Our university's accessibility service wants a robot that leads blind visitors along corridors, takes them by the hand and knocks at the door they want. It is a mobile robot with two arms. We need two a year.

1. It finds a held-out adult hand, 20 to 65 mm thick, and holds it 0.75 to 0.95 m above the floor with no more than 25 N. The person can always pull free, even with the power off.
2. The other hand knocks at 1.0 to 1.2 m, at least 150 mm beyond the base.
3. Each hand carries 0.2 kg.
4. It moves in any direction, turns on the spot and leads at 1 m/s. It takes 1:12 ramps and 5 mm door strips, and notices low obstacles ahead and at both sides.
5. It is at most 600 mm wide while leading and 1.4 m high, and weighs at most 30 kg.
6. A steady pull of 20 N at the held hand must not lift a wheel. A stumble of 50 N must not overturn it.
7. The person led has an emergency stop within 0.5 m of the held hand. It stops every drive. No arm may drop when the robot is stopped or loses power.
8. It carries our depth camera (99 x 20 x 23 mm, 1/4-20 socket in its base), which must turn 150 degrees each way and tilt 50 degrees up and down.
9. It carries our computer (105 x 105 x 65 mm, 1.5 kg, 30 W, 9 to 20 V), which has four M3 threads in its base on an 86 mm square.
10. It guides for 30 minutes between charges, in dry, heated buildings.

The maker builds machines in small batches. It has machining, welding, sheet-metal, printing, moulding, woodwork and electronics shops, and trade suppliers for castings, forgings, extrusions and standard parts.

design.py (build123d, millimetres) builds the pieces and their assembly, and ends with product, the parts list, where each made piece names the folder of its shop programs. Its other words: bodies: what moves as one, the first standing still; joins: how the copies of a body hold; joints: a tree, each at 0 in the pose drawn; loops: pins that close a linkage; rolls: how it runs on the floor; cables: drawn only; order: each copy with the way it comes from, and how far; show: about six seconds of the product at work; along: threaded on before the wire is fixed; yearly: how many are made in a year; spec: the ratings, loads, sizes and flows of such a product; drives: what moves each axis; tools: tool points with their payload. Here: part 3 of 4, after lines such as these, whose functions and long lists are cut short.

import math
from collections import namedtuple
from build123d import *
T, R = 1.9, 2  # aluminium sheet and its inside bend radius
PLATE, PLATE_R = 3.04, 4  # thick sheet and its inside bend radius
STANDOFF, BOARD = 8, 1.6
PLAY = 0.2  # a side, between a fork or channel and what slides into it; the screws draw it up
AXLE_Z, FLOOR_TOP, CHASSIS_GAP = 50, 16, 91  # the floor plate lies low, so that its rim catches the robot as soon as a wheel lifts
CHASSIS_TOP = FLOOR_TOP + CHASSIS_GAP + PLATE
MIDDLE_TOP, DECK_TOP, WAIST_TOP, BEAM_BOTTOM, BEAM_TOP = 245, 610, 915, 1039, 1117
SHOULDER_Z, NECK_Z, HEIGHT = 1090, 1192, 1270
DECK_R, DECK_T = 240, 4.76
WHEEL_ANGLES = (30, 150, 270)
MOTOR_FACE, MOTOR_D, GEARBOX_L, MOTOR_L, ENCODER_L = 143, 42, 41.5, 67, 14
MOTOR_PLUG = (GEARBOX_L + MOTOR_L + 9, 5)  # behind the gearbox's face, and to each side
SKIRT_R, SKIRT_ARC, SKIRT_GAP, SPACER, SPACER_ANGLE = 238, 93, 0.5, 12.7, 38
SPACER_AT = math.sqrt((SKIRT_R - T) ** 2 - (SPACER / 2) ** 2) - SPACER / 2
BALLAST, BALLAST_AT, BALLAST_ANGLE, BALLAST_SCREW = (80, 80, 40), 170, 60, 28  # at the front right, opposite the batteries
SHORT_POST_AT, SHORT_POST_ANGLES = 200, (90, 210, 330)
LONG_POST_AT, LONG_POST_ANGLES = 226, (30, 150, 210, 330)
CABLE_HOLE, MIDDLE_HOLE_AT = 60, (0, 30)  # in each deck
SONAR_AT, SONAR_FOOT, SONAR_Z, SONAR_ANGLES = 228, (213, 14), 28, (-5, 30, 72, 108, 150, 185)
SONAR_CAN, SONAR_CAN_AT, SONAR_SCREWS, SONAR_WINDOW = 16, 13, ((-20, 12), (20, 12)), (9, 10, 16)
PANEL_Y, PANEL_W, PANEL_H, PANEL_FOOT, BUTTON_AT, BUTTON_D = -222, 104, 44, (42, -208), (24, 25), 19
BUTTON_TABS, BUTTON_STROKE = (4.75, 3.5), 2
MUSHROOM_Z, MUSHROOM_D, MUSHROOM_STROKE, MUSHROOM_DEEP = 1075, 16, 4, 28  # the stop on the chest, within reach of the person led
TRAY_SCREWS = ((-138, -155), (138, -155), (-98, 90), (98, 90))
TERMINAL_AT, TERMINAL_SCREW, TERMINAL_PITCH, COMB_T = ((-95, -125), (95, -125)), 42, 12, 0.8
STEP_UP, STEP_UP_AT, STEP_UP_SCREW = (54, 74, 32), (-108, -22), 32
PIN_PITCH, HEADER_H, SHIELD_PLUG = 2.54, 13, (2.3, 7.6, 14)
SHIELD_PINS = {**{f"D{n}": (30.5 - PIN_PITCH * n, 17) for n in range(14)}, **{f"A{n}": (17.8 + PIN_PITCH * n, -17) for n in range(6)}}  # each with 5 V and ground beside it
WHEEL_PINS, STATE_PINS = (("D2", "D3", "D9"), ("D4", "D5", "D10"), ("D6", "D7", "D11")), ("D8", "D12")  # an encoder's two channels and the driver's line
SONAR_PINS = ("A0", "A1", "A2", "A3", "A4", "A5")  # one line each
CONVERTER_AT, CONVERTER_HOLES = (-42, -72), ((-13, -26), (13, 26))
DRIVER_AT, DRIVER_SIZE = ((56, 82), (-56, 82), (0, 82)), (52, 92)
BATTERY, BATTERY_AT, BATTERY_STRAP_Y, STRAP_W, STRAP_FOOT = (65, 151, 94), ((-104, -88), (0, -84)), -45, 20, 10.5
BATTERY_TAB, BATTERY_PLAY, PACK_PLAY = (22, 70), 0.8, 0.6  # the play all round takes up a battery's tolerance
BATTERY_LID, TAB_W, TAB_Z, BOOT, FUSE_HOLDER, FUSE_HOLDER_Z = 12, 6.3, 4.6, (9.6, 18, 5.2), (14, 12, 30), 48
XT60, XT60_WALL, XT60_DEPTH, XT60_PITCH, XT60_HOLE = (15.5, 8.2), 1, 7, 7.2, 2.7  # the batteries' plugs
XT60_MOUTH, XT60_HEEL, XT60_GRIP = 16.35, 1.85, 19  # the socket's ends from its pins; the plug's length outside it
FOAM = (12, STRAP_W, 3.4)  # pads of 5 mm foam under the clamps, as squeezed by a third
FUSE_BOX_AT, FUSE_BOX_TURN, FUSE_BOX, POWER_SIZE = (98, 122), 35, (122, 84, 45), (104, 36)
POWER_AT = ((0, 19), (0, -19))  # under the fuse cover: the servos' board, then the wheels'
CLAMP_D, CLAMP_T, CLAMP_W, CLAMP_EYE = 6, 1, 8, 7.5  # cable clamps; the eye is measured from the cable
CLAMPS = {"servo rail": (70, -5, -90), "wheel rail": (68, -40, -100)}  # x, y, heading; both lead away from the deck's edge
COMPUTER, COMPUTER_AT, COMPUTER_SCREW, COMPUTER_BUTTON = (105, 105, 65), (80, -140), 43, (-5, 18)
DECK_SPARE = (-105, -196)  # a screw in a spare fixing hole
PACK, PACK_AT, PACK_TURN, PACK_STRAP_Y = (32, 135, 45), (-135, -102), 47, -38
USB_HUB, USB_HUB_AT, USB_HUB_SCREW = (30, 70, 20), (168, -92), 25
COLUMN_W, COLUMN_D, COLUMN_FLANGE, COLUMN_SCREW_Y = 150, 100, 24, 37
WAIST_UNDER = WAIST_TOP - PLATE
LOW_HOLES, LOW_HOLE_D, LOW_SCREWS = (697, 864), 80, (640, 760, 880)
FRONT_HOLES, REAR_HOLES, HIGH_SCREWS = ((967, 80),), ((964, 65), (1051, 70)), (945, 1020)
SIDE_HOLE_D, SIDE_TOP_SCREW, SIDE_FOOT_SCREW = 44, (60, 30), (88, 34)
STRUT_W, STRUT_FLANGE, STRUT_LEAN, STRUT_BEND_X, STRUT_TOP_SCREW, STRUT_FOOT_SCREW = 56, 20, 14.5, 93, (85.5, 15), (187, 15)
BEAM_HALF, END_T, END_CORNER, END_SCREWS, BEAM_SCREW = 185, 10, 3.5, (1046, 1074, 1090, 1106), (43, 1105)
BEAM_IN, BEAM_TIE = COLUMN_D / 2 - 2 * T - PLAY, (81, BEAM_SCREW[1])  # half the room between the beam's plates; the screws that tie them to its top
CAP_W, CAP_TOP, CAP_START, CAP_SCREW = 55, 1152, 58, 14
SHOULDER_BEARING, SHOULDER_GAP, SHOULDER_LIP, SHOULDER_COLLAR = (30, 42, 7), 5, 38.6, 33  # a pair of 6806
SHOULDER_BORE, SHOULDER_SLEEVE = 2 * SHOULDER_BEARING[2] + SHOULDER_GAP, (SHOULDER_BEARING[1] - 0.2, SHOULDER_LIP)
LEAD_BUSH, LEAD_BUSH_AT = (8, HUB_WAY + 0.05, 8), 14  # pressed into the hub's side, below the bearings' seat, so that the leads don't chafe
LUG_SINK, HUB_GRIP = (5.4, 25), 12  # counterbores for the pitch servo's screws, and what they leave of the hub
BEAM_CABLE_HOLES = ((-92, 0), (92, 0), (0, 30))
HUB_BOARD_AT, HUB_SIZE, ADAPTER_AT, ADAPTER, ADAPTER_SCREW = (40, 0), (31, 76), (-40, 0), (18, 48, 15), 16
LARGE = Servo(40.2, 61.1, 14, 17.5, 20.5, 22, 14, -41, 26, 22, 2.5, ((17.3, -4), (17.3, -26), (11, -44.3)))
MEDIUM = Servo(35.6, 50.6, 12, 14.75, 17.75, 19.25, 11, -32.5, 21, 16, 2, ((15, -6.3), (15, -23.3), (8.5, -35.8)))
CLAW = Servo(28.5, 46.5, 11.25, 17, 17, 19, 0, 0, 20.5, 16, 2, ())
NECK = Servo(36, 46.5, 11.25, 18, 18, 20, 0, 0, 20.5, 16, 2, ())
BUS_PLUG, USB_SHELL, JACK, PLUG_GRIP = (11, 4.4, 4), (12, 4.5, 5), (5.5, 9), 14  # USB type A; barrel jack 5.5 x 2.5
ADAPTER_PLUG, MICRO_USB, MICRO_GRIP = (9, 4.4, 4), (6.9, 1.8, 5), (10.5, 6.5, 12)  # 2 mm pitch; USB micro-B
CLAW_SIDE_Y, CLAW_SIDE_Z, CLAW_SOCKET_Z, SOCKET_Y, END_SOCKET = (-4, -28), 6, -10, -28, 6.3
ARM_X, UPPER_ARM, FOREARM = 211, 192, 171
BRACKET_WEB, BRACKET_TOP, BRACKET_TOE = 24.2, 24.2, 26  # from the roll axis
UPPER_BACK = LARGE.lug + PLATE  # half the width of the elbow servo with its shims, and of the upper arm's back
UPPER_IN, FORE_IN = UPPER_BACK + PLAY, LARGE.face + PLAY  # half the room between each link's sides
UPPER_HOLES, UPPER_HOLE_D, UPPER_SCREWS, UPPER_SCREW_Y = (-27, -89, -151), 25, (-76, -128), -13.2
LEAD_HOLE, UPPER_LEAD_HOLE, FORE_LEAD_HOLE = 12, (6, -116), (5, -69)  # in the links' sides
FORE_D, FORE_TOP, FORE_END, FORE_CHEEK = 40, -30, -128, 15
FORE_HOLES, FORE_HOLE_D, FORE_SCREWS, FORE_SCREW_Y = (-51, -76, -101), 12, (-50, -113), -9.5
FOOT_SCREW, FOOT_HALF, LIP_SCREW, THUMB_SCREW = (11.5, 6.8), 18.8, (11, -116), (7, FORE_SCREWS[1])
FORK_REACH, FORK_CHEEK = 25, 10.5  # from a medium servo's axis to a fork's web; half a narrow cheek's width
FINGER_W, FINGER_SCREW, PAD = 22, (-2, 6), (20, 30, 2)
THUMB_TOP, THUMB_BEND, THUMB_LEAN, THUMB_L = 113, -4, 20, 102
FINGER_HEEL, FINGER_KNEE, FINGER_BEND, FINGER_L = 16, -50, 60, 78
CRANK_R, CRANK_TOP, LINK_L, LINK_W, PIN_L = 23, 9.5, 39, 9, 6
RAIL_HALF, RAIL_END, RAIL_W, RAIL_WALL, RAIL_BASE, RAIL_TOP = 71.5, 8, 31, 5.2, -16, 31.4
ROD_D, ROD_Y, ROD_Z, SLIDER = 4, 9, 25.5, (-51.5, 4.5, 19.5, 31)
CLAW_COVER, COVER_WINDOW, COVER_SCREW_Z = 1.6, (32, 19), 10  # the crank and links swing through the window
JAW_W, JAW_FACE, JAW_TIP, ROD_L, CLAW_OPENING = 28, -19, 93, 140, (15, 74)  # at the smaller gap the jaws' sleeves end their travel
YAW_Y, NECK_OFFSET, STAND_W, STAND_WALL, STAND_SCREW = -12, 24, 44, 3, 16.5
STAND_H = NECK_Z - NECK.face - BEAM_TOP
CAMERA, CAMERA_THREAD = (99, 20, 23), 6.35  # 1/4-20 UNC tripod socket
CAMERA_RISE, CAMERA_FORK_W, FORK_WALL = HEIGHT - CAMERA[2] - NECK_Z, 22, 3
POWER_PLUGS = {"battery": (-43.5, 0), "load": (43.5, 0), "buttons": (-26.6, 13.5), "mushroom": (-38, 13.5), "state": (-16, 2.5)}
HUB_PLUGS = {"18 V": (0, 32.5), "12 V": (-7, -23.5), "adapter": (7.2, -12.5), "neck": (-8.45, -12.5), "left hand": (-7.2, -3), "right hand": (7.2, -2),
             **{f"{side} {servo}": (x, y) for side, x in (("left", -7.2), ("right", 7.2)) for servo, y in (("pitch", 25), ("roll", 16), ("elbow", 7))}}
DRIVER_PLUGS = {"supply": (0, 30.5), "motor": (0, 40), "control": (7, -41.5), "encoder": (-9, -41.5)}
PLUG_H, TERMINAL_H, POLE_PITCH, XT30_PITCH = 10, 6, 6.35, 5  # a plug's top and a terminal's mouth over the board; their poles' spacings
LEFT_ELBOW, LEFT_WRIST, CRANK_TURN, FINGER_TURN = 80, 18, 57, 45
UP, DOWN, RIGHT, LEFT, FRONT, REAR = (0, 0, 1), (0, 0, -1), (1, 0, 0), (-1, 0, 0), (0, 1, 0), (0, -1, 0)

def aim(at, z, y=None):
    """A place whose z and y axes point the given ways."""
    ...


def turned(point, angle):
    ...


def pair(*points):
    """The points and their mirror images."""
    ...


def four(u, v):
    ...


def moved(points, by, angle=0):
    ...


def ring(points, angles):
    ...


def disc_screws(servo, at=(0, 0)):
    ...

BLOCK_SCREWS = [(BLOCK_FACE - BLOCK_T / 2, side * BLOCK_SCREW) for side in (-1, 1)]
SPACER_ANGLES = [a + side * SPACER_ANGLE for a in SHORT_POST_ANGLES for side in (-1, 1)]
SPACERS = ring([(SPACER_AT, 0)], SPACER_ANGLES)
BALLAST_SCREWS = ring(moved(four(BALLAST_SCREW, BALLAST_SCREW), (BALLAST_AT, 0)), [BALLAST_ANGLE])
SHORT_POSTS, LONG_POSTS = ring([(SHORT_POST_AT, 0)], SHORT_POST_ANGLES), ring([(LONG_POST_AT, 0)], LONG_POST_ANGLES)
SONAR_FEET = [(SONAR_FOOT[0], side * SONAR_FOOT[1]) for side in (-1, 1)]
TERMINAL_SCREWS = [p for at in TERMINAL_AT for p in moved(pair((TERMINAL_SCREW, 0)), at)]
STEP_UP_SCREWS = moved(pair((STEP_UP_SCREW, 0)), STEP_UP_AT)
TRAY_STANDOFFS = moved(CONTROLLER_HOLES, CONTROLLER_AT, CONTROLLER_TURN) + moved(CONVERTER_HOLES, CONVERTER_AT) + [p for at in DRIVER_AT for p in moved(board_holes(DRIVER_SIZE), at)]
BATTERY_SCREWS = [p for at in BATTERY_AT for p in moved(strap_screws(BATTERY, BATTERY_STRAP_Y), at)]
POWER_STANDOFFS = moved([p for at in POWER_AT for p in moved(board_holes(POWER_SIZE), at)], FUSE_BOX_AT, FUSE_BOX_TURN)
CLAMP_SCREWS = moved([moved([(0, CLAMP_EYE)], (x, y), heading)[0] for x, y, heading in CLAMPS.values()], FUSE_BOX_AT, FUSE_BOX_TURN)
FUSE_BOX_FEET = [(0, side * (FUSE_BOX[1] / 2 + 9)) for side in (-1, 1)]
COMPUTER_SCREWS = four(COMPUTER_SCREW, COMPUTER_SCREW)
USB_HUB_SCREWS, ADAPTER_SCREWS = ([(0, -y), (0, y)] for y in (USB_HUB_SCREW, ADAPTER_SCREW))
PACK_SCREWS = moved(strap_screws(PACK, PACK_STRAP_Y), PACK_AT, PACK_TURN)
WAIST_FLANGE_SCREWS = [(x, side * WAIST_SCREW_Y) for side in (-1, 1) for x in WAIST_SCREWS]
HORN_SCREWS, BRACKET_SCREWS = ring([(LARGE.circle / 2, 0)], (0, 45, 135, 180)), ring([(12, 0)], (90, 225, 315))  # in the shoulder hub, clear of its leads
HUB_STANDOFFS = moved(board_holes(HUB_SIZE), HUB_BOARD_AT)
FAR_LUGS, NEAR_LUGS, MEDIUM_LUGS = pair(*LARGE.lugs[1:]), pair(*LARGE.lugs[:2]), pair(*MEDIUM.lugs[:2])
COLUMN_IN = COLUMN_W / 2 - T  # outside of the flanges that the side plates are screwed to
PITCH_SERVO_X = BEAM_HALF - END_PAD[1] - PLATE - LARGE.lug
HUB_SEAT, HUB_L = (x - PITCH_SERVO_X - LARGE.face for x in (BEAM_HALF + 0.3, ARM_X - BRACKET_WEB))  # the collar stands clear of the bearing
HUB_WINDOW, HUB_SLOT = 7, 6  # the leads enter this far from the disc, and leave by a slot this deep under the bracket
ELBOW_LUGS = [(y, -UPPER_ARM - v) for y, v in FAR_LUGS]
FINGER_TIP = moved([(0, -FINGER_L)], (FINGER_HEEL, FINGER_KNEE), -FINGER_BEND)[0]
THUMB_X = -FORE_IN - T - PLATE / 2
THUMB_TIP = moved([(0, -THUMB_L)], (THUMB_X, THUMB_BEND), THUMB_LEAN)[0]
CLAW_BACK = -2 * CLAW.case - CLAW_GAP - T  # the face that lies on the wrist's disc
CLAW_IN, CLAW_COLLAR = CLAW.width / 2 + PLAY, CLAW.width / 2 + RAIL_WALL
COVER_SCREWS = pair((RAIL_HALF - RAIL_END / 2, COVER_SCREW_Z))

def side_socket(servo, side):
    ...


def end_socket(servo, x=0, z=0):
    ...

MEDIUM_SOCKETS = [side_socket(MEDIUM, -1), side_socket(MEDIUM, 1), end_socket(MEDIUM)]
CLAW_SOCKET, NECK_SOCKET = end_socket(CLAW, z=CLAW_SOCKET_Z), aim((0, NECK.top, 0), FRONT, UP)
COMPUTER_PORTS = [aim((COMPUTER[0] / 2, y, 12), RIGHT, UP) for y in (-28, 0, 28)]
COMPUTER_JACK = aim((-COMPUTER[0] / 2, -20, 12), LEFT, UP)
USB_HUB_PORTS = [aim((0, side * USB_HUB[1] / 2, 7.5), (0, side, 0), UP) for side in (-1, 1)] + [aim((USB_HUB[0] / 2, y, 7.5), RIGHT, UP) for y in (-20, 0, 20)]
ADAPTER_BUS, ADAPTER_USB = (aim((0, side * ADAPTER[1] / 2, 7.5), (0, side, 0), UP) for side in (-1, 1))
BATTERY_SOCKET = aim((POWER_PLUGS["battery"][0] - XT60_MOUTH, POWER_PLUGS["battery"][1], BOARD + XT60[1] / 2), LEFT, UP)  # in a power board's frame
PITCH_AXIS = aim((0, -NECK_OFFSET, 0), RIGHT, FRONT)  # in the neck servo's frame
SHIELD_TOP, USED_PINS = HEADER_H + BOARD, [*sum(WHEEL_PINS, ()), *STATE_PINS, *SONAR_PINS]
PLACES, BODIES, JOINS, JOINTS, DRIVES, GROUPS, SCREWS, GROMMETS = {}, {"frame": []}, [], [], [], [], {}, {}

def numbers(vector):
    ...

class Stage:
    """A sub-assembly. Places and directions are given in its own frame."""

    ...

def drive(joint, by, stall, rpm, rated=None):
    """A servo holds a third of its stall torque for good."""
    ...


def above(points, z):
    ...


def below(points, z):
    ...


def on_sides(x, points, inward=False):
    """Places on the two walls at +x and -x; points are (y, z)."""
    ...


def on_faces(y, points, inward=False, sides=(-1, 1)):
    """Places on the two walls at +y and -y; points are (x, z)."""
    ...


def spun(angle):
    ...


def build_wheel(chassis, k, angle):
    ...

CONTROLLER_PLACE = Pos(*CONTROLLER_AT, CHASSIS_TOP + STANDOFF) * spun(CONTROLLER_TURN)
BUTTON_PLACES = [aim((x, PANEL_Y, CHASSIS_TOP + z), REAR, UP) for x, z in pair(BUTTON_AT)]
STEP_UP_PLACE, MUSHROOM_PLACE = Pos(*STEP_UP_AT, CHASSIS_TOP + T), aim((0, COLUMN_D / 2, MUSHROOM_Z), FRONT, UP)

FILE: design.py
def build_chassis():
    chassis = Stage("chassis")
    chassis.put("Floor plate", Pos(0, 0, FLOOR_TOP - PLATE))
    chassis.put("Ballast", spun(BALLAST_ANGLE) * Pos(BALLAST_AT, 0, FLOOR_TOP))
    chassis.screws(4, 12, below(BALLAST_SCREWS, FLOOR_TOP - PLATE))
    for k, angle in enumerate(WHEEL_ANGLES, 1):
        build_wheel(chassis, k, angle)
    chassis.each("Chassis spacer", [spun(a) * Pos(SPACER_AT, 0, FLOOR_TOP) for a in SPACER_ANGLES], travel=100)
    chassis.screws(4, 12, below(SPACERS, FLOOR_TOP - PLATE))
    chassis.each("Skirt", [spun(a) * Pos(0, 0, FLOOR_TOP) for a in SHORT_POST_ANGLES], RIGHT, 100)
    chassis.screws(4, 12, [spun(a) * aim((SKIRT_R, 0, FLOOR_TOP + CHASSIS_GAP / 2), RIGHT) for a in SPACER_ANGLES])
    lid = Stage("chassis lid")
    plate = lid.put("Chassis plate", Pos(0, 0, CHASSIS_TOP - PLATE))
    lid.nuts(4, plate, below([*TRAY_SCREWS, *TERMINAL_SCREWS, *STEP_UP_SCREWS], CHASSIS_TOP - PLATE))
    lid.each("Short post", [spun(a) * Pos(SHORT_POST_AT, 0, CHASSIS_TOP) for a in SHORT_POST_ANGLES])
    lid.screws(5, 16, below(SHORT_POSTS, CHASSIS_TOP - PLATE))
    chassis.add(lid)
    chassis.screws(4, 12, above(ring(BLOCK_SCREWS, WHEEL_ANGLES) + SPACERS, CHASSIS_TOP))

    tray, top = Stage("electronics tray"), CHASSIS_TOP + STANDOFF
    sheet = tray.put("Tray", Pos(0, 0, CHASSIS_TOP))
    tray.each("Standoff", above(TRAY_STANDOFFS, CHASSIS_TOP), DOWN, pressed_in=sheet)
    controller = tray.put("Controller", CONTROLLER_PLACE)
    tray.put("Converter", Pos(*CONVERTER_AT, top))
    tray.each("Driver board", above(DRIVER_AT, top), travel=40)
    tray.screws(3, 6, above(TRAY_STANDOFFS, top + BOARD))
    JOINS.append([tray.put("Expansion board", CONTROLLER_PLACE), controller, "press"])
    chassis.add(tray, travel=160)
    chassis.screws(4, 8, above(TRAY_SCREWS, CHASSIS_TOP + T))
    chassis.grommet(CABLE_HOLE, PLATE + T, plate, Pos(0, 0, CHASSIS_TOP - PLATE))
    for at in above(TERMINAL_AT, CHASSIS_TOP + T):
        chassis.step([chassis.copy("Terminal strip", at), chassis.copy("Jumper comb", at)], travel=150)
    chassis.screws(4, 16, above(TERMINAL_SCREWS, CHASSIS_TOP + T + 8))
    chassis.put("Step-up converter", STEP_UP_PLACE, travel=150)
    chassis.screws(4, 12, above(STEP_UP_SCREWS, CHASSIS_TOP + T + 3))

    chassis.put("Switch panel", Pos(0, 0, CHASSIS_TOP), travel=150)
    chassis.screws(3, 6, above(pair(PANEL_FOOT), CHASSIS_TOP + T))
    for button, at in zip(("Start button", "Stop button"), BUTTON_PLACES):
        name, parts = button.lower(), chassis.step([chassis.copy(button, at), chassis.copy(button + " cap", at, button.lower())], REAR, 60)
        JOINTS.append({"name": name, "type": "slide", "on": "frame", "moves": name, "at": numbers(at.position), "axis": list(FRONT), "range": [0, BUTTON_STROKE], "holds_by": parts})
        chassis.put("Button nut", at, FRONT, 40)
    chassis.each("Sonar bracket", [spun(a) * Pos(0, 0, CHASSIS_TOP) for a in SONAR_ANGLES], travel=150)
    chassis.screws(3, 6, above(ring(SONAR_FEET, SONAR_ANGLES), CHASSIS_TOP + T))
    for a in SONAR_ANGLES:
        at = spun(a) * aim((SONAR_AT - T, 0, CHASSIS_TOP + SONAR_Z), RIGHT, UP)
        parts = [chassis.copy("Sonar", at), *(chassis.copy("Sonar transducer", at * Pos(x, 0)) for x in (-SONAR_CAN_AT, SONAR_CAN_AT))]
        chassis.steps.append({"put": parts, "path": [numbers((*turned((-12, 0), a), 0)), [0, 0, 130]]})
        chassis.screws(2.5, 6, [at * Pos(*p, T) for p in SONAR_SCREWS])
    return chassis


FUSE_BOX_PLACE = Pos(*FUSE_BOX_AT, MIDDLE_TOP) * spun(FUSE_BOX_TURN)
POWER_PLACES = [FUSE_BOX_PLACE * Pos(*at, STANDOFF - PLATE) for at in POWER_AT]
CLAMP_PLACES = {name: FUSE_BOX_PLACE * Pos(x, y, STANDOFF - PLATE) * spun(heading) for name, (x, y, heading) in CLAMPS.items()}
PACK_PLACE = Pos(*PACK_AT, DECK_TOP + T) * spun(PACK_TURN)
COMPUTER_PLACE, USB_HUB_PLACE = Pos(*COMPUTER_AT, DECK_TOP), Pos(*USB_HUB_AT, DECK_TOP)
PACK_PLUG_PLACE = Pos(-45, -140, DECK_TOP) * spun(25)
BATTERY_PLACES, FUSE_HOLDER_PLACE = above(BATTERY_AT, MIDDLE_TOP + T), Pos(-BATTERY_TAB[0], BATTERY[1] / 2, FUSE_HOLDER_Z)


def boot_place(pole):
    return Pos(-pole * BATTERY_TAB[0], BATTERY_TAB[1], BATTERY[2] + TAB_Z)


def build_middle_deck():
    middle = Stage("middle deck")
    deck = middle.put("Middle deck", Pos(0, 0, MIDDLE_TOP - PLATE))
    middle.grommet(CABLE_HOLE, PLATE, deck, Pos(*MIDDLE_HOLE_AT, MIDDLE_TOP - PLATE))
    middle.nuts(4, deck, below(BATTERY_SCREWS + moved(FUSE_BOX_FEET, FUSE_BOX_AT, FUSE_BOX_TURN), MIDDLE_TOP - PLATE))
    middle.each("Standoff", above(POWER_STANDOFFS + CLAMP_SCREWS, MIDDLE_TOP - PLATE), DOWN, pressed_in=deck)
    middle.each("Cable clamp", CLAMP_PLACES.values())
    middle.screws(3, 6, above(CLAMP_SCREWS, MIDDLE_TOP - PLATE + STANDOFF + 2 * CLAMP_T))
    for k, at in enumerate(POWER_PLACES, 1):
        power = Stage(f"power board {k}", frame=at)
        board = power.put("Power board")
        JOINS.append([power.put("Battery socket", BATTERY_SOCKET, UP, 30), board, "solder"])
        middle.add(power, travel=40)
    middle.screws(3, 6, above(POWER_STANDOFFS, MIDDLE_TOP - PLATE + STANDOFF + BOARD))
    middle.put("Fuse cover", FUSE_BOX_PLACE)
    middle.screws(4, 8, [FUSE_BOX_PLACE * Pos(*p, T) for p in FUSE_BOX_FEET])
    middle.each("Long post", [spun(a) * Pos(LONG_POST_AT, 0, MIDDLE_TOP) for a in LONG_POST_ANGLES], travel=60)
    middle.screws(5, 16, below(LONG_POSTS, MIDDLE_TOP - PLATE))
    return middle


def build_upper_deck():
    upper = Stage("upper deck")
    upper.grommet(CABLE_HOLE, DECK_T, upper.put("Upper deck", Pos(0, 0, DECK_TOP - DECK_T)), Pos(0, 0, DECK_TOP - DECK_T))
    computer, hub = upper.put("Computer", COMPUTER_PLACE), upper.put("USB hub", USB_HUB_PLACE)
    upper.each("USB plug", [COMPUTER_PLACE * at for at in COMPUTER_PORTS[:2]], pressed_in=computer)
    upper.each("Supply plug", [COMPUTER_PLACE * COMPUTER_JACK], pressed_in=computer)
    upper.each("USB plug", [USB_HUB_PLACE * at for at in (*USB_HUB_PORTS[:2], USB_HUB_PORTS[3])], pressed_in=hub)
    upper.screws(3, 10, below(moved(COMPUTER_SCREWS, COMPUTER_AT) + moved(USB_HUB_SCREWS, USB_HUB_AT), DECK_TOP - DECK_T))
    return upper


def build_lower_column():
    column, screws = Stage("lower column"), [(COLUMN_SCREW_Y, z) for z in LOW_SCREWS]
    for k in (0, 1):
        side = Stage(f"lower side {k + 1}", frame=spun(180 * k))
        side.nuts(4, side.put("Lower side"), below(four(*SIDE_TOP_SCREW)[1::2], WAIST_UNDER - T))
        column.add(side, side.way(RIGHT))
        face = Stage(f"lower face {k + 1}", frame=spun(180 * k))
        face.nuts(3, face.put("Lower face"), on_sides(COLUMN_IN - T, screws, inward=True))
        column.add(face, face.way(FRONT))
    column.screws(3, 6, on_sides(COLUMN_W / 2, pair(*screws)))
    return column


def build_upper_column():
    column, screws = Stage("upper column"), [(COLUMN_SCREW_Y, z) for z in HIGH_SCREWS]
    for k, piece in enumerate(("Chest plate", "Back plate")):
        column.put("Upper side", spun(180 * k) * aim((COLUMN_IN, 0, 0), RIGHT, UP), (1 - 2 * k, 0, 0))
        face = Stage(piece.lower(), frame=spun(180 * k))
        face.nuts(3, face.put(piece), on_sides(COLUMN_IN - T, screws, inward=True))
        if piece == "Chest plate":
            parts = face.step([face.copy("Mushroom stop", MUSHROOM_PLACE), face.copy("Mushroom stop head", MUSHROOM_PLACE, "mushroom stop")], FRONT, 40)
            JOINTS.append({"name": "mushroom stop", "type": "slide", "on": "frame", "moves": "mushroom stop", "at": numbers(MUSHROOM_PLACE.position), "axis": list(REAR),
                           "range": [0, MUSHROOM_STROKE], "holds_by": parts})
            face.put("Mushroom stop nut", MUSHROOM_PLACE, REAR, 20)
            face.put("Mushroom stop contacts", MUSHROOM_PLACE, REAR, 20)
        column.add(face, face.way(FRONT))
    column.screws(3, 6, on_sides(COLUMN_W / 2, pair(*screws)))
    return column


NECK_PLACE = aim((0, YAW_Y, NECK_Z), UP, REAR)
ADAPTER_PLACE, HUB_PLACE = Pos(*ADAPTER_AT, BEAM_TOP), Pos(*HUB_BOARD_AT, BEAM_TOP - T + STANDOFF)
PITCH_Y = YAW_Y + NECK_OFFSET
CAMERA_PLACE = Pos(0, PITCH_Y, NECK_Z + CAMERA_RISE)


def build_beam():
    neck = Stage("neck")
    stand = neck.put("Neck stand", Pos(0, YAW_Y, BEAM_TOP))
    feet = moved(four(STAND_SCREW, STAND_SCREW), (0, YAW_Y))
    neck.each("Insert", below(feet, BEAM_TOP), pressed_in=stand)
    case, yaw, pitch = neck.step([neck.copy("Neck servo", NECK_PLACE, "neck"), neck.copy("Neck servo output", NECK_PLACE), neck.copy("Neck servo output", NECK_PLACE * PITCH_AXIS, "head")])
    neck.each("Bus plug", [NECK_PLACE * NECK_SOCKET], body="neck", pressed_in=case)
    neck.screws(2, 8, below(disc_screws(NECK, (0, YAW_Y)), BEAM_TOP + STAND_H - 4))
    head = Stage("head", "head")
    head.put("Camera fork", aim((0, PITCH_Y, NECK_Z), DOWN, RIGHT))
    head.step([head.copy(piece, CAMERA_PLACE) for piece in ("Camera", "Camera glass", "Camera plug")])
    head.put("Camera screw", CAMERA_PLACE * aim((0, 0, -FORK_WALL), DOWN), DOWN, 70)
    neck.add(head)
    neck.screws(2, 6, on_sides(NECK.face + PLAY + FORK_WALL, disc_screws(NECK, (PITCH_Y, NECK_Z))), "head")
    neck.hinge("neck yaw", "frame", "neck", (0, YAW_Y, NECK_Z), UP, (-180, 180))
    neck.hinge("neck pitch", "neck", "head", (0, PITCH_Y, NECK_Z), RIGHT, (-60, 60))
    drive("neck yaw", [yaw, case], 1.8, 65)
    drive("neck pitch", [case, pitch], 1.8, 65)

    top = Stage("beam")
    sheet = top.put("Beam top")
    top.nuts(3, sheet, on_faces(BEAM_IN - T, pair(BEAM_SCREW, BEAM_TIE), inward=True))
    for at in above(BEAM_CABLE_HOLES, BEAM_TOP - T):
        top.grommet(LEAD_HOLE, T, sheet, at)
    top.each("Standoff", above(HUB_STANDOFFS, BEAM_TOP - T), DOWN, 30, pressed_in=sheet)
    top.put("Hub board", HUB_PLACE)
    top.screws(3, 6, above(HUB_STANDOFFS, BEAM_TOP - T + STANDOFF + BOARD))
    adapter = top.put("Bus adapter", ADAPTER_PLACE)
    top.each("Adapter plug", [ADAPTER_PLACE * ADAPTER_BUS], pressed_in=adapter)
    top.each("Micro USB plug", [ADAPTER_PLACE * ADAPTER_USB], pressed_in=adapter)
    top.add(neck)
    top.screws(3, 8, below(feet + moved(ADAPTER_SCREWS, ADAPTER_AT), BEAM_TOP - T))
    for side in (-1, 1):
        top.put("Beam plate", aim((0, side * BEAM_IN, 0), (0, side, 0), UP), (0, side, 0))
        top.screws(3, 6, on_faces(BEAM_IN + T, pair(BEAM_TIE), sides=[side]))
    return top


WRIST_SERVO_PLACE = aim((0, 0, -FOREARM), REAR, DOWN)  # in the forearm's frame
TURN_SERVO = aim((0, 0, -FORK_REACH - T - PLATE - MEDIUM.lug), DOWN, FRONT)  # in the wrist's frame
CLAW_PLACE = TURN_SERVO * Pos(0, 0, MEDIUM.face - CLAW_BACK)
CRANK_PIN = turned((CRANK_R, 0), CRANK_TURN)
JAW_AT = CRANK_PIN[0] + math.sqrt(LINK_L**2 - CRANK_PIN[1] ** 2)
JAW_SHUT = PAD[2] - JAW_FACE  # the pin's place when pad meets pad
CRANK_OPEN, CRANK_SHUT = (math.degrees(math.acos((x**2 + CRANK_R**2 - LINK_L**2) / (2 * x * CRANK_R))) for x in [JAW_SHUT + gap / 2 for gap in reversed(CLAW_OPENING)])
LOOPS, TOOLS, FRAMES = [], [], {"frame": Location(), "neck": Location(), "head": Location()}

def build_claw(frame):
    """Wrist fork, turning servo and parallel claw."""
    hand, claw = Stage("left hand", "left wrist", frame), Stage("claw", "left hand", frame * CLAW_PLACE)
    hand.put("Wrist fork")
    hand.put("Medium shim", TURN_SERVO * Pos(0, 0, -MEDIUM.lug - PLATE), DOWN)
    drive("left hand turn", hand.motor("Wrist servo", "Wrist servo horn", TURN_SERVO, DOWN, "left wrist", "left hand", MEDIUM_SOCKETS[1:]), 2.5, 55)
    hand.hinge("left hand turn", "left wrist", "left hand", TURN_SERVO.position, DOWN, (-180, 180))
    hand.screws(2.5, 10, above(MEDIUM_LUGS, -FORK_REACH))
    hand.put("Claw bracket", CLAW_PLACE, DOWN, body="left hand")
    hand.screws(2, 6, [CLAW_PLACE * at for at in above(disc_screws(MEDIUM), CLAW_BACK + T)], "left hand")

    drive("left claw", claw.motor("Claw servo", "Claw servo horn", Pos(0, 0, -CLAW.case), UP, "left hand", "crank", [CLAW_SOCKET], CRANK_TURN), 4.1, 46)
    claw.hinge("left claw", "left hand", "crank", (0, 0, 0), UP, numbers((CRANK_OPEN - CRANK_TURN, CRANK_SHUT - CRANK_TURN)))
    bar = Stage("claw frame", "left hand", claw.frame)
    rails = bar.put("Claw frame")
    bar.each("Insert", on_faces(RAIL_W / 2, COVER_SCREWS), pressed_in=rails)
    claw.add(bar)
    claw.screws(2.5, 8, on_sides(CLAW_COLLAR, [(y, CLAW_SIDE_Z - CLAW.case) for y in CLAW_SIDE_Y]))
    crank = Stage("claw crank", "crank", claw.frame * spun(CRANK_TURN))
    crank.each("Insert", above(pair((CRANK_R, 0)), CRANK_TOP), pressed_in=crank.put("Claw crank"))
    claw.add(crank)
    claw.screws(2, 6, [spun(CRANK_TURN) * at for at in above(disc_screws(CLAW), CRANK_TOP - 3.5)], "crank")
    for k in (1, 2):
        jaw = Stage(f"claw jaw {k}", f"jaw {k}", claw.frame * spun(180 * (k - 1)))
        finger = jaw.put("Claw jaw", Pos(JAW_AT, 0))
        jaw.each("Insert", below([(JAW_AT, 0)], CRANK_TOP + PIN_L), pressed_in=finger)
        JOINS.append([jaw.put("Pad", aim((JAW_AT + JAW_FACE, 0, JAW_TIP - PAD[1] / 2 - 1), LEFT, UP), LEFT), finger, "glue"])
        jaw.put("Claw link", Pos(*CRANK_PIN, CRANK_TOP + 0.2) * spun(-math.degrees(math.asin(CRANK_PIN[1] / LINK_L))), DOWN, body=f"link {k}")
        jaw.each("Shoulder screw", below([(JAW_AT, 0)], CRANK_TOP + PIN_L))
        claw.add(jaw)
        claw.each("Shoulder screw", [spun(180 * (k - 1)) * Pos(*CRANK_PIN, CRANK_TOP)], body="crank")
        jaw.hinge(f"link {k}", "crank", f"link {k}", (*CRANK_PIN, CRANK_TOP), UP)
        JOINTS.append({"name": f"jaw {k}", "type": "slide", "on": "left hand", "moves": f"jaw {k}", "at": jaw.point((JAW_AT, 0, ROD_Z)), "axis": jaw.way(RIGHT)})
        LOOPS.append({"between": [f"link {k}", f"jaw {k}"], "at": jaw.point((JAW_AT, 0, CRANK_TOP + PIN_L / 2)), "axis": jaw.way(UP)})
    JOINS.extend([claw.put("Guide rod", aim((RAIL_HALF, side * ROD_Y, ROD_Z), RIGHT), RIGHT, 150), rails, "glue"] for side in (-1, 1))
    claw.each("Claw cover", [spun(0), spun(180)], FRONT, 40)
    claw.screws(3, 6, on_faces(RAIL_W / 2 + CLAW_COVER, COVER_SCREWS))
    hand.add(claw, DOWN)
    hand.screws(2.5, 5, [CLAW_PLACE * at for at in on_sides(CLAW_IN + T, [(y, -CLAW.case - CLAW_SIDE_Z) for y in CLAW_SIDE_Y])], "left hand")
    TOOLS.append({"on": rails, "at": claw.point((0, 0, JAW_TIP - PAD[1] / 2)), "payload_kg": 0.2})
    FRAMES.update({"left wrist": frame * TURN_SERVO, "left hand": claw.frame * Pos(0, 0, -CLAW.case)})
    return hand


def pad_place(tip, lean, side):
    """On the inner face of a finger whose last leg is turned by lean from straight down."""
    (x, z), (nx, nz), (ux, uz) = (turned(p, lean) for p in ((side * PLATE / 2, PAD[1] / 2 + 1), (side, 0), (0, 1)))
    return aim((tip[0] + x, 0, tip[1] + z), (nx, 0, nz), (ux, 0, uz))


def build_gripper(forearm, wrist):
    thumb = Stage("thumb", "right forearm", forearm.frame * wrist)
    fixed, at = thumb.put("Thumb"), pad_place(THUMB_TIP, THUMB_LEAN, 1)
    JOINS.append([thumb.put("Pad", at, RIGHT), fixed, "glue"])
    forearm.add(thumb, LEFT)
    for y, length in ((FORE_SCREW_Y, 10), (THUMB_SCREW[0], 8)):
        forearm.screws(3, length, [aim((THUMB_X - PLATE / 2, y, THUMB_SCREW[1]), LEFT)])
    TOOLS.append({"on": fixed, "at": thumb.point(at.position), "payload_kg": 0.2})
    finger = Stage("finger", "right finger", thumb.frame * Rot(0, -FINGER_TURN, 0))
    moving = finger.put("Finger")
    JOINS.append([finger.put("Pad", pad_place(FINGER_TIP, -FINGER_BEND, -1), LEFT), moving, "glue"])
    finger.put("Finger fork")
    finger.screws(3, 5, above([(FINGER_SCREW[0], side * FINGER_SCREW[1]) for side in (-1, 1)], -FORK_REACH))
    return finger


def build_forearm(side, frame):
    left, body = side == "left", f"{side} forearm"
    back = Stage(f"{side} forearm back", body, frame)
    sheet, wrist = back.put("Forearm back"), Pos(0, 0, -FOREARM)
    screws = [(FORE_SCREW_Y, z) for z in FORE_SCREWS]
    walls = on_faces(FORE_D / 2 - 2 * T, pair(LIP_SCREW), True, [1]) + on_sides(LARGE.face - T, screws, inward=True)
    back.nuts(3, sheet, above(four(*FOOT_SCREW), FORE_END + T) + walls, through=(0, 0, 110))
    back.put("Servo foot", wrist, DOWN)
    back.screws(3, 6, below(four(*FOOT_SCREW), FORE_END - T))
    if left:
        back.grommet(LEAD_HOLE, 2 * T, sheet, Pos(0, 0, FORE_END - T))
    piece, moves, bent, plugs = ("Wrist servo", "left wrist", LEFT_WRIST, MEDIUM_SOCKETS[1:]) if left else ("Gripper servo", "right finger", FINGER_TURN, MEDIUM_SOCKETS[:1])
    by, tilt = back.motor(piece, piece + " output", WRIST_SERVO_PLACE, DOWN, body, moves, plugs, bent), Rot(0, -bent, 0)
    back.screws(2.5, 6, on_faces(MEDIUM.lug + PLAY + T, [(x, -FOREARM - v) for x, v in MEDIUM_LUGS]))

    forearm = Stage(f"{side} forearm", body, frame)
    channel = forearm.put("Forearm")
    if not left:
        forearm.nuts(3, channel, [aim((-FORE_IN, *THUMB_SCREW), RIGHT)])
        for z in FORE_HOLES[::2]:
            forearm.grommet(FORE_HOLE_D, T, channel, aim((0, FORE_D / 2 - T, z), FRONT))
    forearm.add(back, REAR)
    if left:
        forearm.grommet(LEAD_HOLE, T, channel, aim((FORE_IN, *FORE_LEAD_HOLE), RIGHT))
    sides = on_sides(FORE_IN + T, screws)
    if not left:
        del sides[1]  # the thumb's screw takes its place
    forearm.screws(3, 6, sides + on_faces(FORE_D / 2, pair(LIP_SCREW), sides=[1]))
    hand = build_claw(frame * wrist * tilt * spun(180)) if left else build_gripper(forearm, wrist)
    forearm.add(hand, (tilt * Pos(*DOWN)).position)
    forearm.screws(2, 6, [wrist * tilt * at for at in on_faces(MEDIUM.face + PLAY + T, disc_screws(MEDIUM))], moves)
    joint = "left wrist bend" if left else "right gripper"
    forearm.hinge(joint, body, moves, wrist.position, REAR, (-100 - LEFT_WRIST, 100 - LEFT_WRIST) if left else (-7, 54))
    drive(joint, by, *((2.5, 55) if left else (3.77, 80)))
    FRAMES[body] = frame
    return forearm


def build_arm(side):
    """The whole arm, with the beam's end plate and the pitch servo."""
    sign, shoulder, upper, fore = -1 if side == "left" else 1, f"{side} shoulder", f"{side} upper arm", f"{side} forearm"
    arm = Stage(f"{side} arm", frame=spun(90 - 90 * sign) * Pos(0, 0, SHOULDER_Z))
    along = lambda x: aim((x, 0, 0), RIGHT, UP)
    plate = arm.put("End plate", along(BEAM_HALF))
    rings = [arm.bearing("Shoulder bearing", along(BEAM_HALF - SHOULDER_BORE), RIGHT, shoulder)]
    arm.put("Shoulder sleeve", along(BEAM_HALF - SHOULDER_BORE + SHOULDER_BEARING[2]), RIGHT)
    rings.append(arm.bearing("Shoulder bearing", along(BEAM_HALF - SHOULDER_BEARING[2]), RIGHT, shoulder))
    pitch = Stage(f"{side} pitch servo", frame=arm.frame * along(PITCH_SERVO_X))
    by = pitch.motor("Large servo", "Large servo horn", Location(), UP, "frame", shoulder, [side_socket(LARGE, -sign)])
    JOINS.append([pitch.put("Large shim", Pos(0, 0, LARGE.lug)), by[0], "glue"])
    drive(f"{side} shoulder pitch", by, 5.7, 60)
    arm.add(pitch, LEFT)
    arm.screws(2.5, 16, [along(BEAM_HALF - LUG_SINK[1]) * Pos(*p) for p in FAR_LUGS], travel=LUG_SINK[1] + 20)
    lined = Stage(f"{side} hub", shoulder, arm.frame * along(PITCH_SERVO_X + LARGE.face))
    hub = lined.put("Shoulder hub")
    lined.each("Lead bush", [aim((0, LEAD_BUSH_AT, HUB_WINDOW), FRONT)], pressed_in=hub)
    arm.add(lined, RIGHT)
    JOINS.extend(join for outer, inner in rings for join in ([outer, plate, "glue"], [hub, inner, "glue"]))
    arm.screws(2.5, 16, [along(PITCH_SERVO_X + LARGE.face + HUB_GRIP) * Pos(*p) for p in HORN_SCREWS], shoulder, HUB_L + 10)
    arm.put("Shoulder bracket", Pos(ARM_X, 0), RIGHT, body=shoulder)
    arm.screws(3, 8, [along(ARM_X - BRACKET_WEB + T) * Pos(*p) for p in BRACKET_SCREWS], shoulder)
    drive(f"{side} shoulder roll", arm.motor("Large servo", "Large servo output", aim((ARM_X, 0, 0), (0, sign, 0), UP), DOWN, shoulder, upper, [end_socket(LARGE, -sign * END_SOCKET)]), 5.7, 60)
    arm.screws(2.5, 6, on_faces(LARGE.lug + PLAY + T, moved(NEAR_LUGS, (ARM_X, 0))), shoulder)

    link = Stage(upper, upper, Pos(sign * ARM_X, 0, SHOULDER_Z))
    bent = LEFT_ELBOW if side == "left" else 0
    elbow, flexed = Pos(0, 0, -UPPER_ARM), Rot(bent, 0, 0)
    servo = Stage(f"{side} elbow servo", upper, link.frame * elbow)
    by = servo.motor("Large servo", "Large servo output", aim((0, 0, 0), (sign, 0, 0), DOWN), UP, upper, fore, [end_socket(LARGE, -sign * END_SOCKET)], sign * bent)
    for s in (-1, 1):  # each shim is bonded to the case first, so that the three go in as one
        JOINS.append([servo.put("Large shim", aim((s * LARGE.lug, 0, 0), (s, 0, 0), DOWN), (s, 0, 0), 20), by[0], "glue"])
    link.grommet(LEAD_HOLE, T, link.put("Upper arm"), aim((sign * UPPER_IN, *UPPER_LEAD_HOLE), (sign, 0, 0)))
    link.add(servo, DOWN)
    link.screws(2.5, 10, on_sides(UPPER_IN + T, ELBOW_LUGS))
    arm.add(link, (0, sign, 0))
    back, screws = Stage(f"{side} upper arm back", upper, link.frame), [(UPPER_SCREW_Y, z) for z in UPPER_SCREWS]
    back.nuts(3, back.put("Upper arm back"), on_sides(UPPER_BACK - T, screws, inward=True))
    arm.add(back, (0, -sign, 0))

    arm.frame = link.frame
    arm.screws(2.5, 6, on_faces(LARGE.face + T, disc_screws(LARGE)), upper)
    arm.screws(3, 6, on_sides(UPPER_IN + T, screws), upper)
    arm.hinge(f"{side} shoulder pitch", "frame", shoulder, (-sign * (ARM_X - BEAM_HALF), 0, 0), RIGHT, (-120, 180))
    arm.hinge(f"{side} shoulder roll", shoulder, upper, (0, 0, 0), (0, -sign, 0), (0, 150))
    arm.hinge(f"{side} elbow", upper, fore, elbow.position, RIGHT, (-100 - bent, 100 - bent))
    drive(f"{side} elbow", by, 5.7, 60)
    arm.add(build_forearm(side, link.frame * elbow * flexed), (flexed * Pos(*DOWN)).position)
    arm.screws(2.5, 6, [elbow * flexed * at for at in on_sides(FORE_IN + T, disc_screws(LARGE))], fore)
    FRAMES.update({shoulder: link.frame, upper: link.frame})
    return arm


def build_strap(name, piece, size, at, pads):
    """A clamp or strap with foam pads at these x."""
    strap_ = Stage(name, frame=at)
    sheet = strap_.put(piece)
    JOINS.extend([strap_.put("Foam pad", Pos(x, 0, size[2] + FOAM[2]), DOWN, 20), sheet, "glue"] for x in pads)
    return strap_


def build_robot():
    robot = Stage("robot")
    robot.add(build_chassis())
    robot.add(build_middle_deck())
    robot.screws(5, 16, above(SHORT_POSTS, MIDDLE_TOP))
    robot.each("Battery tray", above(BATTERY_AT, MIDDLE_TOP), travel=380)
    for k, at in enumerate(BATTERY_PLACES, 1):
        fused = Stage(f"battery {k}", frame=at)
        battery = fused.put("Battery")
        JOINS.append([fused.put("Fuse holder", FUSE_HOLDER_PLACE, FRONT, 20), battery, "glue"])
        for piece, pole in (("Plus boot", 1), ("Minus boot", -1)):
            fused.each(piece, [boot_place(pole)], FRONT, pressed_in=battery)
        robot.add(fused, travel=380)
    for k, at in enumerate((at * spun(a) for at in above(moved(BATTERY_AT, (0, BATTERY_STRAP_Y)), MIDDLE_TOP + T) for a in (0, 180)), 1):
        robot.add(build_strap(f"battery clamp {k}", "Battery clamp", BATTERY, at, [(BATTERY[0] - FOAM[0]) / 2 - 3]), travel=380)
    robot.screws(4, 10, above(BATTERY_SCREWS, MIDDLE_TOP + 2 * T))
    for k, at in enumerate(POWER_PLACES, 1):
        robot.each("Battery plug", [at * BATTERY_SOCKET], pressed_in=f"Battery socket-{k}")
    robot.add(build_upper_deck())
    robot.screws(5, 16, above(LONG_POSTS, DECK_TOP))
    robot.screws(4, 8, above([DECK_SPARE], DECK_TOP))
    robot.put("Pack tray", PACK_PLACE * Pos(0, 0, -T))
    robot.put("Lithium pack", PACK_PLACE)
    robot.add(build_strap("pack strap", "Pack strap", PACK, PACK_PLACE * Pos(0, PACK_STRAP_Y), [0]))
    robot.screws(4, 8, above(PACK_SCREWS, DECK_TOP + 2 * T))
    JOINS.append([robot.put("Pack plug", PACK_PLUG_PLACE), "Upper deck-1", "rests"])
    robot.add(build_lower_column())
    robot.screws(4, 8, above(four(*SIDE_FOOT_SCREW), DECK_TOP + T))
    for k in (0, 1):
        strut = Stage(f"strut {k + 1}", frame=spun(180 * k))
        strut.nuts(4, strut.put("Strut"), below(four(*STRUT_TOP_SCREW)[1::2], WAIST_UNDER - T))
        robot.add(strut, travel=320)
    robot.screws(4, 8, above(four(*STRUT_FOOT_SCREW), DECK_TOP + T))
    waist = Stage("waist")
    plate = waist.put("Waist plate", Pos(0, 0, WAIST_UNDER))
    waist.nuts(4, plate, below(WAIST_FLANGE_SCREWS, WAIST_UNDER))
    waist.grommet(CABLE_HOLE, PLATE, plate, Pos(0, 0, WAIST_UNDER))
    robot.add(waist)
    robot.screws(4, 8, above(four(*SIDE_TOP_SCREW) + four(*STRUT_TOP_SCREW), WAIST_TOP))
    robot.add(build_upper_column())
    robot.screws(4, 8, above(WAIST_FLANGE_SCREWS, WAIST_TOP + T))
    robot.add(build_beam())
    robot.screws(3, 8, on_faces(COLUMN_D / 2, pair(BEAM_SCREW)))
    for side, way in (("right", RIGHT), ("left", LEFT)):
        robot.add(build_arm(side), way, 200)
    robot.screws(3, 8, on_faces(BEAM_IN + T, pair(*[(BEAM_HALF - END_T / 2, z) for z in END_SCREWS])))
    robot.each("Beam cap", [spun(0), spun(180)], travel=60)
    robot.screws(3, 8, above(four(BEAM_HALF - END_T / 2, CAP_SCREW), CAP_TOP))
    return robot


ROBOT = build_robot()


# ---------------------------------------------------------------- harness
# Each battery keeps its sleeved 6.3 mm receptacles on for good, and has a 20 A fuse at its plus tab, which guards them and clears a short in any
#     lead down to 1.25 mm2. Its lead ends in a keyed XT60 plug: pulled from the power board, that isolates the rail and goes onto the charger.
# Servo rail, 12 V 20 A (23 A for seconds): left battery > power board 1 (relay) > step-up converter, by 2.5 mm2. All servos draw about 5 A in work.
#     18 V 10 A: step-up converter > 2 x 1.5 mm2 up the column > XT30 > hub board > six large servos (2.6 A each at stall) and the gripper (1.9 A).
#     12 V 6 A: the converter's input > 2 x 1.25 mm2 up the column > JST VH > hub board > neck (2.8 A) and left hand (2.6 A: wrist bend 1.4 > hand
#     turn 0.7 > claw 0.5, the last two at their set limits). Each of the nine outlets has a 3 A fuse, 3 A plugs and its own lead of 0.33 mm2 cores:
#     JST EH at 18 V and XH at 12 V. Each servo holds its own driver and position sensor. The bus adapter feeds their data lines at the hub board
#     by 4 x 0.14 mm2, with 2 mm JST PH plugs that fit no outlet.
# Wheel rail, 12 V 20 A (23 A for seconds): right battery > power board 2 (relay) > terminal strips, by 2.5 mm2; a comb makes each strip one bus.
#     From there 1.5 mm2 leads feed the converter and, by XT30, the three driver boards. Each of these has a 10 A fuse, an H bridge that is limited
#     to 10 A, and a resettable 5.5 A fuse in the motor's line. It reaches its motor by 2 x 1 mm2 (JST VH), its encoder by a separate lead of
#     4 x 0.14 mm2 (PH), and the expansion board by 5 x 0.14 mm2 (XH). One pulsed line commands it, and half duty is standstill; without pulses
#     the bridge is off and the wheel coasts. The controller stops the pulses to a wheel that stays blocked.
# Logic rail, 9 V 1 A: converter > controller, whose 5 V feed the three encoders and the six sonars. Of its 18 free pins 17 are used:
#     D2 to D7 encoders, D9 to D11 drivers, D8 and D12 the power boards' state contacts, A0 to A5 sonars. D0 and D1 carry the USB link.
# Computer rail, 11.1 V 3 A: lithium pack > XT60 plug > computer and its fan; its USB ports (5 V) feed the camera and the USB hub,
#     and the hub the bus adapter and the controller, which so stays awake when the wheel rail is dead.
# Stop: on each power board the coils run through a 0.5 A fuse, a diode, one pole of the mushroom stop and one of the stop button, and then through
#     the start button or a contact of their own, by 0.25 mm2. Either stop cuts all fifteen drives, and only the start button brings them back.
#     The wheel rail drops at once: a contact tells the controller, which ends its pulses, and the relay's back contact puts 2.2 ohms across the rail,
#     which brakes the wheels through the bridges' diodes at 1.5 m/s2 at most. The servo rail drops about 3 s later, timed by a capacitor whatever the
#     computer does (stop category 1). In that time the computer opens the claw and lays it on the upper deck, as it does when the servos report
#     a low battery. The servos have no brakes: only if their supply breaks without warning do the arms sink by themselves.
# The arms' leads are threaded through bushes, hubs and grommets before their plugs' housings go on.

CABLES = []
RED, DARK, GREY = "red plastic", "black rubber", "grey plastic"


def via(body, *points, frame=None):
    """Points on a cable's way, in the body's own frame."""
    return [(body, ((frame or FRAMES[body]) * Pos(*p)).position) for p in points]


def fixed(*points, frame=Location()):
    return via("frame", *points, frame=frame)


def socket(frame, at, out, body="frame"):
    place = frame * aim(at, out)
    return body, place.position, (place * Pos(*UP)).position - place.position


def plugged(place, body="frame", grip=0):
    """The back of a plug in the socket at this place."""
    return socket(place, (0, 0, grip), UP, body)


def board_plug(frame, at):
    return socket(frame, (*at, BOARD + PLUG_H), UP)


def lead(d, finish, start, way, end):
    """From one socket along the way to another; a point of the way may bring its own direction."""
    points = [start[1], *[stop[1] for stop in way], end[1]]
    slopes = [(b - a) * (c - b).length / (b - a).length + (c - b) * (b - a).length / (c - b).length for a, b, c in zip(points, points[1:], points[2:])]
    slopes = [stop[2] if len(stop) > 2 else slope for stop, slope in zip(way, slopes)]
    bodies, slopes = [start[0], *[stop[0] for stop in way], end[0]], [start[2], *slopes, -end[2]]
    CABLES.append({"d": d, "finish": finish, "through": [[body, numbers(p), numbers(s.normalized())] for body, p, s in zip(bodies, points, slopes)]})


def load_terminal(board, pole):
    x, y = POWER_PLUGS["load"]
    return socket(POWER_PLACES[board], (x + 8, y + pole * POLE_PITCH / 2, BOARD + TERMINAL_H), RIGHT)


def battery_plug(board, pole):
    return socket(POWER_PLACES[board] * BATTERY_SOCKET, (-pole * XT60_PITCH / 2, 0, XT60_GRIP), UP)


def strip_terminal(strip_, k, row):
    return socket(Pos(*TERMINAL_AT[strip_], CHASSIS_TOP + T), ((k - 2.5) * TERMINAL_PITCH, row * 6, 11), UP)


def clamped(name, pole=0):
    """Through a cable clamp; the two leads of a pair lie side by side."""
    return [socket(CLAMP_PLACES[name], (side * CLAMP_W / 2, pole * CLAMP_D / 4, CLAMP_D / 2 + CLAMP_T), RIGHT) for side in (-1, 1)]


def shield_plug(*pins):
    """The top of the plugs on these pins, which stand side by side."""
    x, y = (sum(SHIELD_PINS[pin][k] for pin in pins) / len(pins) for k in (0, 1))
    return socket(CONTROLLER_PLACE, (x, y, SHIELD_TOP + SHIELD_PLUG[2]), UP)


def step_up_terminal(x, z=6):
    return socket(STEP_UP_PLACE, (x, STEP_UP[1] / 2 + 12, z), FRONT)


def power_plug(board, name, pin=0):
    x, y = POWER_PLUGS[name]
    return board_plug(POWER_PLACES[board], (x + 2.5 * pin, y))


def wire_batteries():
    plus = (fixed((-112, 14, 258), (-60, 52, 254), (0, 81, 255)), fixed((-10, 11, 263), (12, 37, 262), (28, 54, 256)))
    minus = (fixed((-78, 18, 330), (-50, 46, 276), (4, 75, 257)), fixed((22, 14, 332), (17, 29, 290), (26, 43, 260)))
    for k, at in enumerate(BATTERY_PLACES):
        boot = lambda pole: socket(at * boot_place(pole), (0, BOOT[1] / 2, 0), FRONT)
        fuse = lambda end: socket(at * FUSE_HOLDER_PLACE, (0, FUSE_HOLDER[1] / 2, end * FUSE_HOLDER[2] / 2), (0, 0, end))
        lead(3, RED, boot(1), fixed((0, 17, 38), (0, 17, 36), frame=at * FUSE_HOLDER_PLACE), fuse(1))
        lead(3, RED, fuse(-1), plus[k], battery_plug(k, 1))
        lead(3, DARK, boot(-1), minus[k], battery_plug(k, -1))


def wire_middle_deck():
    """Both rails go round the cover's inner side, one over the other, and down through the deck; the wheels' plus ends on the left strip and their minus on the right."""
    for pole, colour in ((1, RED), (-1, DARK)):
        o = 1.6 * pole
        around = clamped("servo rail", pole) + fixed((68 + o, -34, 18), (52 + o / 2, -52 - o, 18), (-50, -52 - o, 19), frame=FUSE_BOX_PLACE)
        down = fixed((36, 25 - o, 268), (10, 26 - o, 246), (-14, 44 - o, 214), (-60 + o, 62 + o, 200), (-116 - 3 * o, 62, 160), (-118 - 3 * o, 46, 124))
        lead(3, colour, load_terminal(0, pole), around + down, step_up_terminal(-10 - 5 * pole))
        around = clamped("wheel rail", pole) + fixed((52, -57 - o, 10), (-50, -54 - o, 11), frame=FUSE_BOX_PLACE)
        down = fixed((34, 17 - o, 260), (12, 15 - o, 242), (-pole * 50, -40, 205), (-pole * 112, -104, 165))
        lead(3, colour, load_terminal(1, pole), around + down, strip_terminal((1 - pole) // 2, 0 if pole > 0 else 5, 1))


def wire_stops():
    for board, row in enumerate((1, -1)):
        at, z = POWER_PLACES[board], CHASSIS_TOP + BUTTON_AT[1] + row * BUTTON_TABS[1]
        start, stop = ([socket(button, (side * BUTTON_TABS[0], row * BUTTON_TABS[1], -37), DOWN) for side in (-1, 1)] for button in BUTTON_PLACES)
        lead(1.6, RED, start[1], fixed((0, -170, z)), stop[0])
        for pin, tab in zip((-1, 0, 1), (stop[1], start[1], start[0])):  # loop, armed and latch
            o = 1.7 * pin
            out = fixed((-40, 10 + o, 25), (-60, 11 + o, 14), (-84, 7 + o, 16), frame=at)
            down = fixed((12 * board - 6 + o, 51, 252), (12 * board - 6 + o, 40, 225), (tab[1].X, -110, 196 + 4 * row), (tab[1].X, -162, z + 10))
            lead(1.6, RED, power_plug(board, "buttons", pin), out + down, tab)
        for pin in (-1, 1):
            o = 0.9 * pin
            rise = fixed((-47, 15.5 + o, 21), (-61, 16 + o, 14), (-80, 16 + o, 30), frame=at)
            rise += fixed((-10 - 2 * row + o, 40, 450), (-12 - 2 * row + o, 0, 610), (-12 - 2 * row + o, -6, 915), (-4.4 * row + o, -8 + o, 1050 + 7 * pin))
            lead(1.6, RED, power_plug(board, "mushroom", pin / 2), rise, socket(MUSHROOM_PLACE, (4.4 * row, 6.6 * pin, -MUSHROOM_DEEP - 6), DOWN))
        end = shield_plug(STATE_PINS[board])
        way = fixed((-34, -10, 24), (-60, -11, 14), (-84, -11, 15), frame=at) + fixed((16 + 5 * board, 46 - 12 * board, 250), (16, 30 - 4 * board, 222), (end[1].X + 3, end[1].Y + 14, 190))
        lead(2, GREY, power_plug(board, "state"), way, end)


def wire_base():
    for k, (angle, (x, y), (*channels, line)) in enumerate(zip(WHEEL_ANGLES, DRIVER_AT, WHEEL_PINS)):
        plug = {name: board_plug(Pos(x, y, CHASSIS_TOP + STANDOFF), at) for name, at in DRIVER_PLUGS.items()}
        motor = lambda side: socket(spun(angle), (MOTOR_FACE - MOTOR_PLUG[0], side * MOTOR_PLUG[1], AXLE_Z + MOTOR_D / 2 + 1), UP)
        rise = lambda side: fixed((18, side * MOTOR_PLUG[1], CHASSIS_TOP), frame=spun(angle))
        side = -1 if x > 0 else 1  # of the motor's plug
        lead(4.5, DARK, motor(side), rise(side) + fixed((x * 0.5 + (0 if x else 5), 16 if x else 0, 160), (x * 0.9, 96, 178)), plug["motor"])
        lead(3, GREY, motor(-side), rise(-side) + fixed((x * 0.4 - 6, 24 if x else 12, 146)), plug["encoder"])
        for d, o, end in ((3, 0, shield_plug(*channels)), (1.2, 2.2, shield_plug(line))):  # the control lead's driver line goes to a pin of its own
            start = board_plug(Pos(x + o, y, CHASSIS_TOP + STANDOFF), DRIVER_PLUGS["control"])
            lead(d, GREY, start, fixed((x + 9 + o, 28, 150), (x * 0.7 + 14 + o, -20, 166), (end[1].X + (-12 if x < 0 else 12), end[1].Y + 4, 168)), end)
        for pole, colour in ((1, RED), (-1, DARK)):
            strip_, n = (1 - pole) // 2, (k, 5 - k)[pole > 0]
            start = strip_terminal(strip_, n, 1)
            over = fixed((start[1].X, -92, 160 + 5 * k), (-pole * 92, 60, 176 + 5 * k), (x - pole * 12, 108, 164))
            lead(2.4, colour, start, over, board_plug(Pos(x + pole * XT30_PITCH / 2, y, CHASSIS_TOP + STANDOFF), DRIVER_PLUGS["supply"]))
    converter = Pos(*CONVERTER_AT, CHASSIS_TOP + STANDOFF)
    lead(2.4, RED, strip_terminal(0, 5, -1), fixed((-56, -130, 140), (-46, -116, 132)), socket(converter, (-2.5, -29, 7), REAR))
    lead(2.4, DARK, strip_terminal(1, 0, -1), fixed((48, -146, 150), (-26, -146, 150), (-39, -118, 130)), socket(converter, (2.5, -29, 7), REAR))
    lead(3, DARK, socket(converter, (0, 29, 7), FRONT), fixed((-36, -28, 138), (-24, -50, 156), (10, -128, 160), (28, -146, 140)), socket(CONTROLLER_PLACE, (-36, -19, 7), LEFT))
    for angle, pin in zip(SONAR_ANGLES, SONAR_PINS):
        side, end = 1 if angle < 90 else -1, shield_plug(pin)
        way = fixed((185, 0, 142), (130, 0, 196), frame=spun(angle)) + fixed((end[1].X + side * 20, end[1].Y + 12, 184))
        lead(2.5, DARK, socket(spun(angle), (SONAR_AT - T - 12, 0, CHASSIS_TOP + SONAR_Z - 6.5), LEFT), way, end)


def wire_torso():
    adapter = [plugged(ADAPTER_PLACE * ADAPTER_BUS), plugged(ADAPTER_PLACE * ADAPTER_USB, grip=MICRO_GRIP[2])]
    computer = [plugged(COMPUTER_PLACE * at, grip=PLUG_GRIP) for at in (*COMPUTER_PORTS, COMPUTER_JACK)]
    usb = [plugged(USB_HUB_PLACE * at, grip=PLUG_GRIP) for at in USB_HUB_PORTS]
    supply = fixed((-118, 50, 142), (-100, 44, 205), (-34, 30, 226), (-19, 29, 250), (0, 14, 420), (12, 0, 560), (10, -10, 700), (14, -10, 830), (8, -12, 950))
    supply += fixed((7, -28, 1015), (17, -52, 1070), (29, -70, 1138), (32, -44, 1162))
    lead(5, DARK, step_up_terminal(-10, 12), supply, board_plug(HUB_PLACE, HUB_PLUGS["12 V"]))
    supply = fixed((-98, 48, 140), (-80, 36, 196), (-22, 26, 214), (-6, 27, 250), (8, 24, 420), (14, 10, 610), (16, 10, 915), (20, 26, 1070))
    supply += [socket(Pos(*BEAM_CABLE_HOLES[2]), (1.8, 0, BEAM_TOP - T / 2), UP)] + fixed((20, 33, 1158))
    lead(5, DARK, step_up_terminal(10, 9), supply, board_plug(HUB_PLACE, HUB_PLUGS["18 V"]))
    lead(2.5, DARK, adapter[0], fixed((-30, -41, 1126), (12, -44, 1136), (44, -34, 1154)), board_plug(HUB_PLACE, HUB_PLUGS["adapter"]))
    lead(2.5, DARK, board_plug(HUB_PLACE, HUB_PLUGS["neck"]), fixed((42, -12, 1170), (36, -34, 1196), (20, -60, 1184), (-6, -66, 1160), (-24, -56, 1174), (-8, -44, 1191)), plugged(NECK_PLACE * NECK_SOCKET, "neck"))
    camera = via("head", (60, 6, 1222)) + fixed((60, -14, 1190), (72, -45, 1144), (88, -58, 1084), (94, -58, 972), (110, -46, 887), (130, -36, 805), (158, -36, 745))
    camera += fixed((156, -84, 692), (112, -118, 679), (104, -160, 679), (146, -178, 678), (186, -164, 656), (174, -138, 632))  # slack for the neck's turn
    lead(4.5, DARK, socket(CAMERA_PLACE, (CAMERA[0] / 2 + 5, 0, CAMERA[2] / 2 - 7), DOWN, "head"), camera, computer[1])
    lead(3.5, DARK, usb[0], fixed((165, -160, 618)), computer[0])
    down = fixed((-34, 53, 1128), (-14, 51, 1140), (-4, 36, 1135)) + [socket(Pos(*BEAM_CABLE_HOLES[2]), (-2.6, 0, BEAM_TOP - T / 2), DOWN)]
    down += fixed((-17, 26, 1075), (0, 4, 950), (2, -4, 800), (2, -30, 700), (30, -64, 668), (110, -66, 650), (158, -58, 650), (168, -32, 632))
    lead(3, DARK, adapter[1], down, usb[1])
    down = fixed((240, -95, 621), (264, -100, 580), (215, -60, 480), (110, -10, 330), (14, 10, 290), (-10, 14, 240), (-10, -90, 215), (0, -164, 170), (0, -156, 132))
    lead(3.5, DARK, usb[3], down, socket(CONTROLLER_PLACE, (-40, 11.5, 7), LEFT))
    for pole, colour in ((1, RED), (-1, DARK)):
        lead(3, colour, socket(PACK_PLACE, (pole * 4, -PACK[1] / 2, 32), REAR), fixed((-64 + 3 * pole, -150 + 3 * pole, 662), (-66 + 3 * pole, -108, 640)), socket(PACK_PLUG_PLACE, (pole * 3.6, 12, 4), FRONT))
    loop = fixed((-35, -174, 614), (-60, -202, 617), (-88, -196, 634), (-76, -172, 662), (-41, -124, 674), (2, -88, 682), (12, -104, 648), (-17, -132, 626), (-9, -156, 622))
    lead(4, GREY, socket(PACK_PLUG_PLACE, (0, -12, 4), REAR), loop, computer[3])
